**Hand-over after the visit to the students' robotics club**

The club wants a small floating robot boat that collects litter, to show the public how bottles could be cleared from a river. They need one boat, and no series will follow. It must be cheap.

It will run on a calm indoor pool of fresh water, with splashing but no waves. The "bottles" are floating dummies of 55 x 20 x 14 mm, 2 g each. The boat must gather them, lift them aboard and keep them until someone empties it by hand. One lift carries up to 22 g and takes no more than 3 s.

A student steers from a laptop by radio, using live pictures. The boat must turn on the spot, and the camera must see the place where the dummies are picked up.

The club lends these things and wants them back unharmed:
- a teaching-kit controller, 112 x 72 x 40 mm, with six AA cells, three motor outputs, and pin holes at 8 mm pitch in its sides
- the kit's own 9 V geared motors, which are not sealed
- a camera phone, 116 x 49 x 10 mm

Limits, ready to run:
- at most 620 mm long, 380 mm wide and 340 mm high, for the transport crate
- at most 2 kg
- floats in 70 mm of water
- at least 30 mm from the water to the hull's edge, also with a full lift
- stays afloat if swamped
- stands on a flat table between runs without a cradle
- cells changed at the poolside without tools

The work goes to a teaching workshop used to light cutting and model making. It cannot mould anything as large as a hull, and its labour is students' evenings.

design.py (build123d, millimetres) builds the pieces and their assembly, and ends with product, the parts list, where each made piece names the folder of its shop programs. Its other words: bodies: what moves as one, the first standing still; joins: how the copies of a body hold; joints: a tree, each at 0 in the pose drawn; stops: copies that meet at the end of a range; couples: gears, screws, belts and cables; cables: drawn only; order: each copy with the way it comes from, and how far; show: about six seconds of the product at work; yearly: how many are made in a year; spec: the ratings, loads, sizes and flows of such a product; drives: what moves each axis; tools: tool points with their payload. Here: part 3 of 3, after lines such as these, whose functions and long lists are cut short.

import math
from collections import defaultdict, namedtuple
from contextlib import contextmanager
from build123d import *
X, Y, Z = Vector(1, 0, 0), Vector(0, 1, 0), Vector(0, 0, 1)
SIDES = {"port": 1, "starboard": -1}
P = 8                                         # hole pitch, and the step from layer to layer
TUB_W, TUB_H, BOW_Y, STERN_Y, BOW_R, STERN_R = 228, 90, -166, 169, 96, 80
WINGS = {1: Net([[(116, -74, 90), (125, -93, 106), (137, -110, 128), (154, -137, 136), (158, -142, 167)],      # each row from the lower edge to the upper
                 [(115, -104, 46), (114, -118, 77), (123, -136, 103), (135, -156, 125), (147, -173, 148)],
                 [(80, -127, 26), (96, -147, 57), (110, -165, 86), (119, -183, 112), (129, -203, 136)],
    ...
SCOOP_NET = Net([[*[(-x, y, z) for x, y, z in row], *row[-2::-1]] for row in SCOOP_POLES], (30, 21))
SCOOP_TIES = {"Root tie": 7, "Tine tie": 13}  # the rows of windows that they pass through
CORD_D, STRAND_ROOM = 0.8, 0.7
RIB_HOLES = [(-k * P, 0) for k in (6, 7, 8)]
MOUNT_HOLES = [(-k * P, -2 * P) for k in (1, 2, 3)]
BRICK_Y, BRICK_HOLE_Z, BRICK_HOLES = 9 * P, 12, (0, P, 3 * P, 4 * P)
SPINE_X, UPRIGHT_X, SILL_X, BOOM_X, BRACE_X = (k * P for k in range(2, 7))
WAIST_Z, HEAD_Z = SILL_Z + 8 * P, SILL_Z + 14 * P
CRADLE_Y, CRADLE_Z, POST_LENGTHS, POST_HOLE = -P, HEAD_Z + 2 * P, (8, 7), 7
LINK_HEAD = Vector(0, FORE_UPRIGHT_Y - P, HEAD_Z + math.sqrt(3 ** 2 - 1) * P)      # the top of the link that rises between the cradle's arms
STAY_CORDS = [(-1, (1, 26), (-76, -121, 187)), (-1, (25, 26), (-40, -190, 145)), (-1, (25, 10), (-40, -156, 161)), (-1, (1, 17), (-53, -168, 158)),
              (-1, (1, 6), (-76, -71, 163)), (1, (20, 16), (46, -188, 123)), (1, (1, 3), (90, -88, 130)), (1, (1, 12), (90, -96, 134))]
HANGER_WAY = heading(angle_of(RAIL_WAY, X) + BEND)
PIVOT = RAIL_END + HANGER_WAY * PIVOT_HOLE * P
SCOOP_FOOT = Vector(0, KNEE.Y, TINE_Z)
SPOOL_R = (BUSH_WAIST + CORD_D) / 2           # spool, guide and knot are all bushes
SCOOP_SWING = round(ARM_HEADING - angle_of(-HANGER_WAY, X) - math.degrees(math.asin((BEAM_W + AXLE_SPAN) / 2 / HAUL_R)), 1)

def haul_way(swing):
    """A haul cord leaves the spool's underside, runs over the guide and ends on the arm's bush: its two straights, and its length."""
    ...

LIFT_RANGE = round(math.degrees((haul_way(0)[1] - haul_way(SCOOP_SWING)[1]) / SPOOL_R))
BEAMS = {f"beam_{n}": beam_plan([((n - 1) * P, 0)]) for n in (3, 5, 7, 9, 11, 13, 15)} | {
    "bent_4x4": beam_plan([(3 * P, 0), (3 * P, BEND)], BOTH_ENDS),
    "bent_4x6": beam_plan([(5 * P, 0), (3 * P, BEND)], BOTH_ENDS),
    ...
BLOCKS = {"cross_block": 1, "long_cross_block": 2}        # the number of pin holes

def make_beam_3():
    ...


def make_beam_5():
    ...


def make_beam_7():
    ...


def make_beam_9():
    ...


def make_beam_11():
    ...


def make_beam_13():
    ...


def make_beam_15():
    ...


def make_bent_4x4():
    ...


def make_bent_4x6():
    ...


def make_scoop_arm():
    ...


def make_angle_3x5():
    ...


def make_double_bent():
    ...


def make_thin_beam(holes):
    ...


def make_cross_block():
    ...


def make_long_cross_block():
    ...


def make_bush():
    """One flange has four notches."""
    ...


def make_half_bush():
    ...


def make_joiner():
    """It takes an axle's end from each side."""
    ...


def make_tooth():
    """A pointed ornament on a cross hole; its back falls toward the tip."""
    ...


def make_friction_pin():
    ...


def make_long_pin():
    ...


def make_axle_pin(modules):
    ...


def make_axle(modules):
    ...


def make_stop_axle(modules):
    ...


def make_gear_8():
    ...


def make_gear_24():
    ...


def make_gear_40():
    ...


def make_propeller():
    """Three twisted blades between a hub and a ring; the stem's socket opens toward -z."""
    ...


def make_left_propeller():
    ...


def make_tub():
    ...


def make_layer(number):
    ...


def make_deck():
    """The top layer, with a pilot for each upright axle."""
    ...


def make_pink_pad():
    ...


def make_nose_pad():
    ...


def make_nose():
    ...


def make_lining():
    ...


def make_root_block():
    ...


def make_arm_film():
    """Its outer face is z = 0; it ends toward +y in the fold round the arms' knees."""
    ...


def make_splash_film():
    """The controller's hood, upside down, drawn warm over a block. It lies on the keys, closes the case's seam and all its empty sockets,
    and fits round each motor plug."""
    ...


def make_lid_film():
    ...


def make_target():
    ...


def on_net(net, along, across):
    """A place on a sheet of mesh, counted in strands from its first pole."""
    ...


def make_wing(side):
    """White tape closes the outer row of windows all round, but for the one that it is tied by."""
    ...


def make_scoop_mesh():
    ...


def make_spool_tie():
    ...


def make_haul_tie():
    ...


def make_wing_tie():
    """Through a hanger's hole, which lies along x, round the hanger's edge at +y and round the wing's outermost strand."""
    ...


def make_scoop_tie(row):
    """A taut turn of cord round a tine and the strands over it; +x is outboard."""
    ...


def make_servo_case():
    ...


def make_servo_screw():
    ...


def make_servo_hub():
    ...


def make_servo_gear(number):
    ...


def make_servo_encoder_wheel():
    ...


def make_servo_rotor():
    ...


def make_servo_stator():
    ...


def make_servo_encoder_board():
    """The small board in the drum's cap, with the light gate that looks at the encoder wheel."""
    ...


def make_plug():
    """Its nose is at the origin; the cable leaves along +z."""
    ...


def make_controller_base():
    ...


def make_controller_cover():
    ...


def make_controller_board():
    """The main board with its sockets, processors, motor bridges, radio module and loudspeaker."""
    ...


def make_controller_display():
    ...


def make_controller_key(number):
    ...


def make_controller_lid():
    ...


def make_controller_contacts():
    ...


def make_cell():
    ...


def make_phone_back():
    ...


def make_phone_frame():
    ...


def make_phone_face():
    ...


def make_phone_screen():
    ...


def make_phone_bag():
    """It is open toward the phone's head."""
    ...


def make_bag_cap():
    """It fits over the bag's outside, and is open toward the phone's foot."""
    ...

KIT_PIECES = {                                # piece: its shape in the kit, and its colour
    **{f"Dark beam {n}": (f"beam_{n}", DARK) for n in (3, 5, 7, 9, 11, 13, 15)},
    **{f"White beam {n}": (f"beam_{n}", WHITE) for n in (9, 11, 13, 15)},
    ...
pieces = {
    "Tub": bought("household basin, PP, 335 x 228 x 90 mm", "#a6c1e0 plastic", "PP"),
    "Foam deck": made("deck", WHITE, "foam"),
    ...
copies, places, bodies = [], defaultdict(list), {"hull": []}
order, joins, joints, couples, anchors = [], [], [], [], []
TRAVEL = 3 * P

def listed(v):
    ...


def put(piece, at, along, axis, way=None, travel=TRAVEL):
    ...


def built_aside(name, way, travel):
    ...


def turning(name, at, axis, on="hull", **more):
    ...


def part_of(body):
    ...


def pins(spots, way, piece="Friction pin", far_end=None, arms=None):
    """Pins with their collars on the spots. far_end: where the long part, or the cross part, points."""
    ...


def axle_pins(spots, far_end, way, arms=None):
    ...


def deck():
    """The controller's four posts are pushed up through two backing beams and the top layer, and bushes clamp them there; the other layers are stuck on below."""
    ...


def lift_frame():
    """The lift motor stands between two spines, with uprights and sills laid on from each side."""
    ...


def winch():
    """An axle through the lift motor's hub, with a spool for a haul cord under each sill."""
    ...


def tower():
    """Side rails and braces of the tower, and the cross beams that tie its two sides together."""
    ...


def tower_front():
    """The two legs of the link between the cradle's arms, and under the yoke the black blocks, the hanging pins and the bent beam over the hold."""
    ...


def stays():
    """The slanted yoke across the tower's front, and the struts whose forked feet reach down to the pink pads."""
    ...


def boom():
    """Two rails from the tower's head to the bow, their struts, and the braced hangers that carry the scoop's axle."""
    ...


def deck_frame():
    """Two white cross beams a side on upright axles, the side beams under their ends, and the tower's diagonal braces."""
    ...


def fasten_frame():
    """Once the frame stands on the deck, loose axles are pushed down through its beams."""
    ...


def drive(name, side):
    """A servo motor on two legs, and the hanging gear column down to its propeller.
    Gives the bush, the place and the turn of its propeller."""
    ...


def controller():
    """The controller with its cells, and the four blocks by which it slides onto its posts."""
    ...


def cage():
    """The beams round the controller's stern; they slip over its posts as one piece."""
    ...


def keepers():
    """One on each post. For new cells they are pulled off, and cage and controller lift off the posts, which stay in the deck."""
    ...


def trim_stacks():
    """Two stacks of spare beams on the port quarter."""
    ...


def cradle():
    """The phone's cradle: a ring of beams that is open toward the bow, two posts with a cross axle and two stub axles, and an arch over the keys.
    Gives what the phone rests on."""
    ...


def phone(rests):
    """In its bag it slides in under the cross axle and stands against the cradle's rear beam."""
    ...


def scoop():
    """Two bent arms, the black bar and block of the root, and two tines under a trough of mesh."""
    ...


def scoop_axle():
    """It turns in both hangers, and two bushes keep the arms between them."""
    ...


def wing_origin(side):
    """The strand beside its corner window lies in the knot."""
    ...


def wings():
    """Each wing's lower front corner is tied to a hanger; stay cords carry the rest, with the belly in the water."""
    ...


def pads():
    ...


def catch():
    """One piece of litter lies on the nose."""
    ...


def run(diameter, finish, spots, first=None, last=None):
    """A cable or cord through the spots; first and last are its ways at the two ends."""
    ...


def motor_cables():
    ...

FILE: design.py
def haul_cords():
    """From each spool over the hanger's guide to the loop round the arm's bush."""
    (start, on), (off, knot) = haul_way(0)[0]
    forward, down = (on - start).normalized(), (knot - off).normalized()
    spots = [("lift", start, forward), ("hull", start + forward * P, forward), ("hull", on, forward), ("hull", off, down), ("scoop", knot - down * SPOOL_R, down)]
    for side in SIDES.values():
        yield {"d": CORD_D, "finish": "white plastic", "through": [[body, listed(at + X * side * SILL_X), listed(way)] for body, at, way in spots]}


def stay_cords():
    for side, crossing, end in STAY_CORDS:
        yield run(CORD_D, "white plastic", [wing_origin(side) + on_net(WINGS[side], *crossing), Vector(end)])


def seats(copy):
    """The pin holes and cross holes of a copy: (place, axis, is it a cross)."""
    shape = KIT_PIECES[copy.piece][0] if copy.piece in KIT_PIECES else None
    up = copy.axis.cross(copy.along)
    spot = lambda x, y=0, z=0: copy.at + copy.along * x + up * y + copy.axis * z
    if shape in BEAMS:
        return [(spot(at.X, at.Y), copy.axis, turn is not None) for at, turn in BEAMS[shape].holes]
    if shape in BLOCKS:
        return [(copy.at, up, True)] + [(spot(k * P), copy.axis, False) for k in range(1, BLOCKS[shape] + 1)]
    if copy.piece == "Servo case":
        return [(spot(*at), copy.axis, False) for at in MOUNT_HOLES + [(x, y, z) for x, y in RIB_HOLES for z in (P, -P)]]
    if copy.piece == "Controller base":
        return [(spot(side * 4 * P, y, BRICK_HOLE_Z), X, False) for side in (1, -1) for y in BRICK_HOLES]
    if copy.piece == "Servo hub":
        return [(spot(0, 0, side * P), copy.axis, True) for side in (1, -1)]
    if shape == "joiner":
        return [(spot(0, 0, side * P / 2), copy.axis, True) for side in (1, -1)]
    if shape in ("bush", "half_bush", "tooth") or copy.piece.startswith("Gear"):
        return [(copy.at, copy.axis, True)]
    return []


def shanks(piece):
    """The stretches of a pin or axle along its z: (from, to, is it a cross)."""
    if "axle pin" in piece.lower():
        return [(-P, 0, False), (0, P, True)]
    if "axle" in piece:
        return [(0, int(piece.split()[-1]) * P, True)]
    if "stub pin" in piece:
        return [(-P, 0, False), (0, 2 * P, True)]
    if "long pin" in piece.lower():
        return [(-P, 2 * P, False)]
    return [(-P, P, False)] if piece == "Friction pin" else []


def grips():
    """Friction pins grip in pin holes, axles in cross holes."""
    holes = [(copy.name, tuple(at), cross) for copy in copies for at, _, cross in seats(copy)]
    found = set()
    for copy in copies:
        start, axis = tuple(copy.at), tuple(copy.axis)
        for low, high, cross in shanks(copy.piece):
            for name, at, is_cross in holes:
                depth = sum((a - s) * d for a, s, d in zip(at, start, axis))
                if is_cross == cross and low < depth < high and math.dist(at, start) ** 2 - depth ** 2 < 0.01:
                    found.add((copy.name, name))
    return [[*pair, "press"] for pair in sorted(found)]        # a pin's lip also snaps into its counterbore


motors, motor_plugs, hangers, cradle_seats, lower_stops, upper_stops = {}, {}, {}, [], defaultdict(list), []
put("Tub", Vector(), X, Z)
with built_aside("deck", Z, TUB_H):
    deck()
joins.append(["Foam deck-1", "Tub-1", "press"])
pads()
with built_aside("frame", Z, 8 * P):
    lift_frame()
    winch()
    tower()
    tower_front()
    boom()
    stays()
    deck_frame()
fasten_frame()
for side_name, side_sign in SIDES.items():
    with built_aside(f"{side_name} drive", Z, 14 * P):
        propeller_bush, *shaft_end = drive(side_name, side_sign)
    with part_of(f"{side_name} propeller"):
        joins.append([put(f"{side_name.title()} propeller", *shaft_end, Y), propeller_bush, "glue"])
with built_aside("controller", Z, 10 * P):
    controller()
with built_aside("cage", Z, 8 * P):
    cage()
keepers()
trim_stacks()
axle_pins([Vector(side * SPINE_X, CRADLE_Y, HEAD_Z + P / 2) for side in SIDES.values()], -Z, Z)
with built_aside("cradle", Z, TRAVEL):
    phone_rests = cradle()
pins([LINK_HEAD - Y * P / 2 + X * side * P for side in SIDES.values()], -Y)
put("Dark beam 3", LINK_HEAD - Y * P - X * P, X, -Y, travel=P + 1)
phone(phone_rests)
with turning("scoop", PIVOT, -X), built_aside("scoop", HANGER_WAY, 6 * P):
    scoop()
scoop_axle()
couples.append({"follows": "scoop", "drive": "lift", "ratio": round(SCOOP_SWING / LIFT_RANGE, 6), "cable": True})
wings()
catch()

if __name__ == "__main__":
    def placed(piece, shape):
        return [place * shape for place in places[piece]]

    assembly = Compound(children=[
        *placed("Tub", make_tub()),  # Tub
        *placed("Foam deck", make_deck()),  # Foam deck
        *placed("Upper foam", make_layer(2)),  # Upper foam
        *placed("Middle foam", make_layer(1)),  # Middle foam
        *placed("Floor foam", make_layer(0)),  # Floor foam
        *placed("Pink pad", make_pink_pad()),  # Pink pad
        *placed("Nose pad", make_nose_pad()),  # Nose pad
        *placed("Chute nose", make_nose()),  # Chute nose
        *placed("Root block", make_root_block()),  # Root block
        *placed("Hold lining", make_lining()),  # Hold lining
        *placed("Arm film", make_arm_film()),  # Arm film
        *placed("Port wing", make_wing(1)),  # Port wing
        *placed("Starboard wing", make_wing(-1)),  # Starboard wing
        *placed("Scoop mesh", make_scoop_mesh()),  # Scoop mesh
        *placed("Splash film", make_splash_film()),  # Splash film
        *placed("Lid film", make_lid_film()),  # Lid film
        *placed("Target", make_target()),  # Target
        *placed("Dark beam 3", make_beam_3()),  # Dark beam 3
        *placed("Dark beam 5", make_beam_5()),  # Dark beam 5
        *placed("Dark beam 7", make_beam_7()),  # Dark beam 7
        *placed("Dark beam 9", make_beam_9()),  # Dark beam 9
        *placed("Dark beam 11", make_beam_11()),  # Dark beam 11
        *placed("Dark beam 13", make_beam_13()),  # Dark beam 13
        *placed("Dark beam 15", make_beam_15()),  # Dark beam 15
        *placed("White beam 9", make_beam_9()),  # White beam 9
        *placed("White beam 11", make_beam_11()),  # White beam 11
        *placed("White beam 13", make_beam_13()),  # White beam 13
        *placed("White beam 15", make_beam_15()),  # White beam 15
        *placed("Grey beam 15", make_beam_15()),  # Grey beam 15
        *placed("Black beam 3", make_beam_3()),  # Black beam 3
        *placed("Black beam 5", make_beam_5()),  # Black beam 5
        *placed("Bent beam 4x4", make_bent_4x4()),  # Bent beam 4x4
        *placed("Bent beam 4x6", make_bent_4x6()),  # Bent beam 4x6
        *placed("Angle beam", make_angle_3x5()),  # Angle beam
        *placed("Double bent beam", make_double_bent()),  # Double bent beam
        *placed("Scoop arm", make_scoop_arm()),  # Scoop arm
        *placed("Black thin beam 2", make_thin_beam(2)),  # Black thin beam 2
        *placed("Grey thin beam 3", make_thin_beam(3)),  # Grey thin beam 3
        *placed("Dark thin beam 3", make_thin_beam(3)),  # Dark thin beam 3
        *placed("Dark thin beam 4", make_thin_beam(4)),  # Dark thin beam 4
        *placed("Dark cross block", make_cross_block()),  # Dark cross block
        *placed("Grey cross block", make_cross_block()),  # Grey cross block
        *placed("Black cross block", make_cross_block()),  # Black cross block
        *placed("Dark long block", make_long_cross_block()),  # Dark long block
        *placed("Grey long block", make_long_cross_block()),  # Grey long block
        *placed("Black long block", make_long_cross_block()),  # Black long block
        *placed("Grey bush", make_bush()),  # Grey bush
        *placed("Dark bush", make_bush()),  # Dark bush
        *placed("Black bush", make_bush()),  # Black bush
        *placed("Yellow half bush", make_half_bush()),  # Yellow half bush
        *placed("Black half bush", make_half_bush()),  # Black half bush
        *placed("Grey half bush", make_half_bush()),  # Grey half bush
        *placed("Joiner", make_joiner()),  # Joiner
        *placed("Tooth", make_tooth()),  # Tooth
        *placed("Gear 8", make_gear_8()),  # Gear 8
        *placed("Gear 24", make_gear_24()),  # Gear 24
        *placed("Gear 40", make_gear_40()),  # Gear 40
        *placed("Port propeller", make_left_propeller()),  # Port propeller
        *placed("Starboard propeller", make_propeller()),  # Starboard propeller
        *placed("Friction pin", make_friction_pin()),  # Friction pin
        *placed("Long pin", make_long_pin()),  # Long pin
        *placed("Grey long pin", make_long_pin()),  # Grey long pin
        *placed("Black long pin", make_long_pin()),  # Black long pin
        *placed("Axle pin", make_axle_pin(1)),  # Axle pin
        *placed("Grey axle pin", make_axle_pin(1)),  # Grey axle pin
        *placed("Black axle pin", make_axle_pin(1)),  # Black axle pin
        *placed("Black stub pin", make_axle_pin(2)),  # Black stub pin
        *placed("Grey stub pin", make_axle_pin(2)),  # Grey stub pin
        *placed("Grey axle 3", make_axle(3)),  # Grey axle 3
        *placed("Grey axle 5", make_axle(5)),  # Grey axle 5
        *placed("Grey axle 7", make_axle(7)),  # Grey axle 7
        *placed("Grey axle 8", make_axle(8)),  # Grey axle 8
        *placed("Grey axle 9", make_axle(9)),  # Grey axle 9
        *placed("Grey axle 11", make_axle(11)),  # Grey axle 11
        *placed("Black axle 2", make_axle(2)),  # Black axle 2
        *placed("Black axle 3", make_axle(3)),  # Black axle 3
        *placed("Black axle 4", make_axle(4)),  # Black axle 4
        *placed("Black axle 6", make_axle(6)),  # Black axle 6
        *placed("Black axle 7", make_axle(7)),  # Black axle 7
        *placed("Black axle 8", make_axle(8)),  # Black axle 8
        *placed("Black axle 10", make_axle(10)),  # Black axle 10
        *placed("Stop axle 3", make_stop_axle(3)),  # Stop axle 3
        *placed("Stop axle 8", make_stop_axle(8)),  # Stop axle 8
        *placed("Spool tie", make_spool_tie()),  # Spool tie
        *placed("Haul tie", make_haul_tie()),  # Haul tie
        *placed("Wing tie", make_wing_tie()),  # Wing tie
        *placed("Root tie", make_scoop_tie(SCOOP_TIES["Root tie"])),  # Root tie
        *placed("Tine tie", make_scoop_tie(SCOOP_TIES["Tine tie"])),  # Tine tie
        *placed("Servo case", make_servo_case()),  # Servo case

        *placed("Servo screw", make_servo_screw()),  # Servo screw
        *placed("Servo stator", make_servo_stator()),  # Servo stator
        *placed("Servo rotor", make_servo_rotor()),  # Servo rotor
        *placed("Servo hub", make_servo_hub()),  # Servo hub
        *placed("Servo idler 13", make_servo_gear(1)),  # Servo idler 13
        *placed("Servo gear 10 20", make_servo_gear(2)),  # Servo gear 10 20
        *placed("Servo gear 10 27", make_servo_gear(3)),  # Servo gear 10 27
        *placed("Servo gear 9 40", make_servo_gear(4)),  # Servo gear 9 40
        *placed("Servo idler 30", make_servo_gear(5)),  # Servo idler 30
        *placed("Servo encoder wheel", make_servo_encoder_wheel()),  # Servo encoder wheel
        *placed("Servo encoder board", make_servo_encoder_board()),  # Servo encoder board
        *placed("Plug", make_plug()),  # Plug
        *placed("Controller base", make_controller_base()),  # Controller base
        *placed("Controller cover", make_controller_cover()),  # Controller cover
        *placed("Controller board", make_controller_board()),  # Controller board
        *placed("Controller display", make_controller_display()),  # Controller display
        *placed("Enter key", make_controller_key(0)),  # Enter key
        *placed("Arrow key", make_controller_key(1)),  # Arrow key
        *placed("Stop key", make_controller_key(2)),  # Stop key
        *placed("Battery lid", make_controller_lid()),  # Battery lid
        *placed("Battery contacts", make_controller_contacts()),  # Battery contacts
        *placed("Cell", make_cell()),  # Cell
        *placed("Phone back", make_phone_back()),  # Phone back
        *placed("Phone frame", make_phone_frame()),  # Phone frame
        *placed("Phone face", make_phone_face()),  # Phone face
        *placed("Phone screen", make_phone_screen()),  # Phone screen
        *placed("Phone bag", make_phone_bag()),  # Phone bag
        *placed("Bag cap", make_bag_cap()),  # Bag cap
    ])

product = {
    "name": "Floating bottle-collecting boat robot",
    "yearly": 1,
    "pieces": pieces,
    "bodies": bodies,
    "joins": joins + grips(),
    "joints": joints,
    "couples": couples,
    # Down, a pin in each arm's tail lies on the hanger's half bush. Up, each knot's pin meets its hanger, and the lift homes there at low power.
    # The scoop falls back by its weight: 4.7 N mm at the top, 23 half way and 2.2 afloat at the bottom, against 0.3 of friction.
    "stops": [{"joint": "lift", "at": at, "between": pair} for at, pairs in ((0, lower_stops.values()), (LIFT_RANGE, upper_stops)) for pair in pairs],
    # The winch is on the motor's own hub and takes in 35 mm of cord: a full scoop asks 4 N of the two cords, and 0.02 N m of the motor.
    # The controller holds it to its rated torque, 24 N a cord, and to the speed given, and cuts it when the encoder lags.
    # Each leg steps the motor up 5 to 1 and passes two thirds of its power. A propeller runs under water but for the top 5 mm of its ring,
    # and gives about 0.2 N, for 0.002 N m.
    "drives": [{"joint": "lift", "by": motors["lift"], "rated": 0.17, "peak": 0.5, "speed": 360},
               *[{"joint": f"{name} propeller", "by": motors[f"{name} propeller"], "rated": 0.022, "peak": 0.065, "speed": 3510} for name in SIDES]],
    "tools": [{"on": "Scoop mesh-1", "at": listed(SCOOP_FOOT + on_net(SCOOP_NET, *(cells // 2 for cells in SCOOP_NET.cells))), "payload_kg": 0.022}],
    # It floats level at z = 53, with 37 mm of freeboard and 30 mm of metacentric height, and rights itself with 0.12 N m at 20 degrees;
    # a full scoop trims it 1.5 degrees. The propellers' shafts lie 23 mm under water, and the wings' bellies dip 7 mm into it.
    # Ashore it stands on the basin's floor, with the propellers 2 mm clear. Spray drains past the deck into the bilge, and is poured out.
    # Supply: six AA cells in series, 9 V, through the battery contacts and a 1.85 A resettable fuse to the controller's board, which
    # makes 4.3 V for the encoders and 3.3 V for its processor and radio. Its bridges on ports A, B and C each feed one motor by a
    # six-core cable: two cores for the motor, two for 4.3 V and ground, two for the encoder's channels. A motor takes 0.55 A at its
    # rating; its 2 A at stall lasts only until the bridge or the motor's thermal fuse cuts out. There is no brake: the scoop rests
    # on its stop, and is held up under power. The stop key ends the program and with it the drive. The phone has its own cell.
    "cables": [*motor_cables(), *haul_cords(), *stay_cords()],
    "order": order,
    "show": [{"move": {"port propeller": 1800}, "seconds": 1, "steady": True},
             {"move": {"port propeller": 4500, "starboard propeller": -2700}, "seconds": 1.5, "steady": True},
             {"move": {"lift": LIFT_RANGE}, "seconds": 2},
             {"move": {"lift": 0}, "seconds": 2}],
    "spec": {"grams": 1700, "volts": 9,
             "work": [{"drive": "lift", "by": "motor", "out": "scoop", "travel": SCOOP_SWING, "newtons": 46, "rated": 170}]},
}
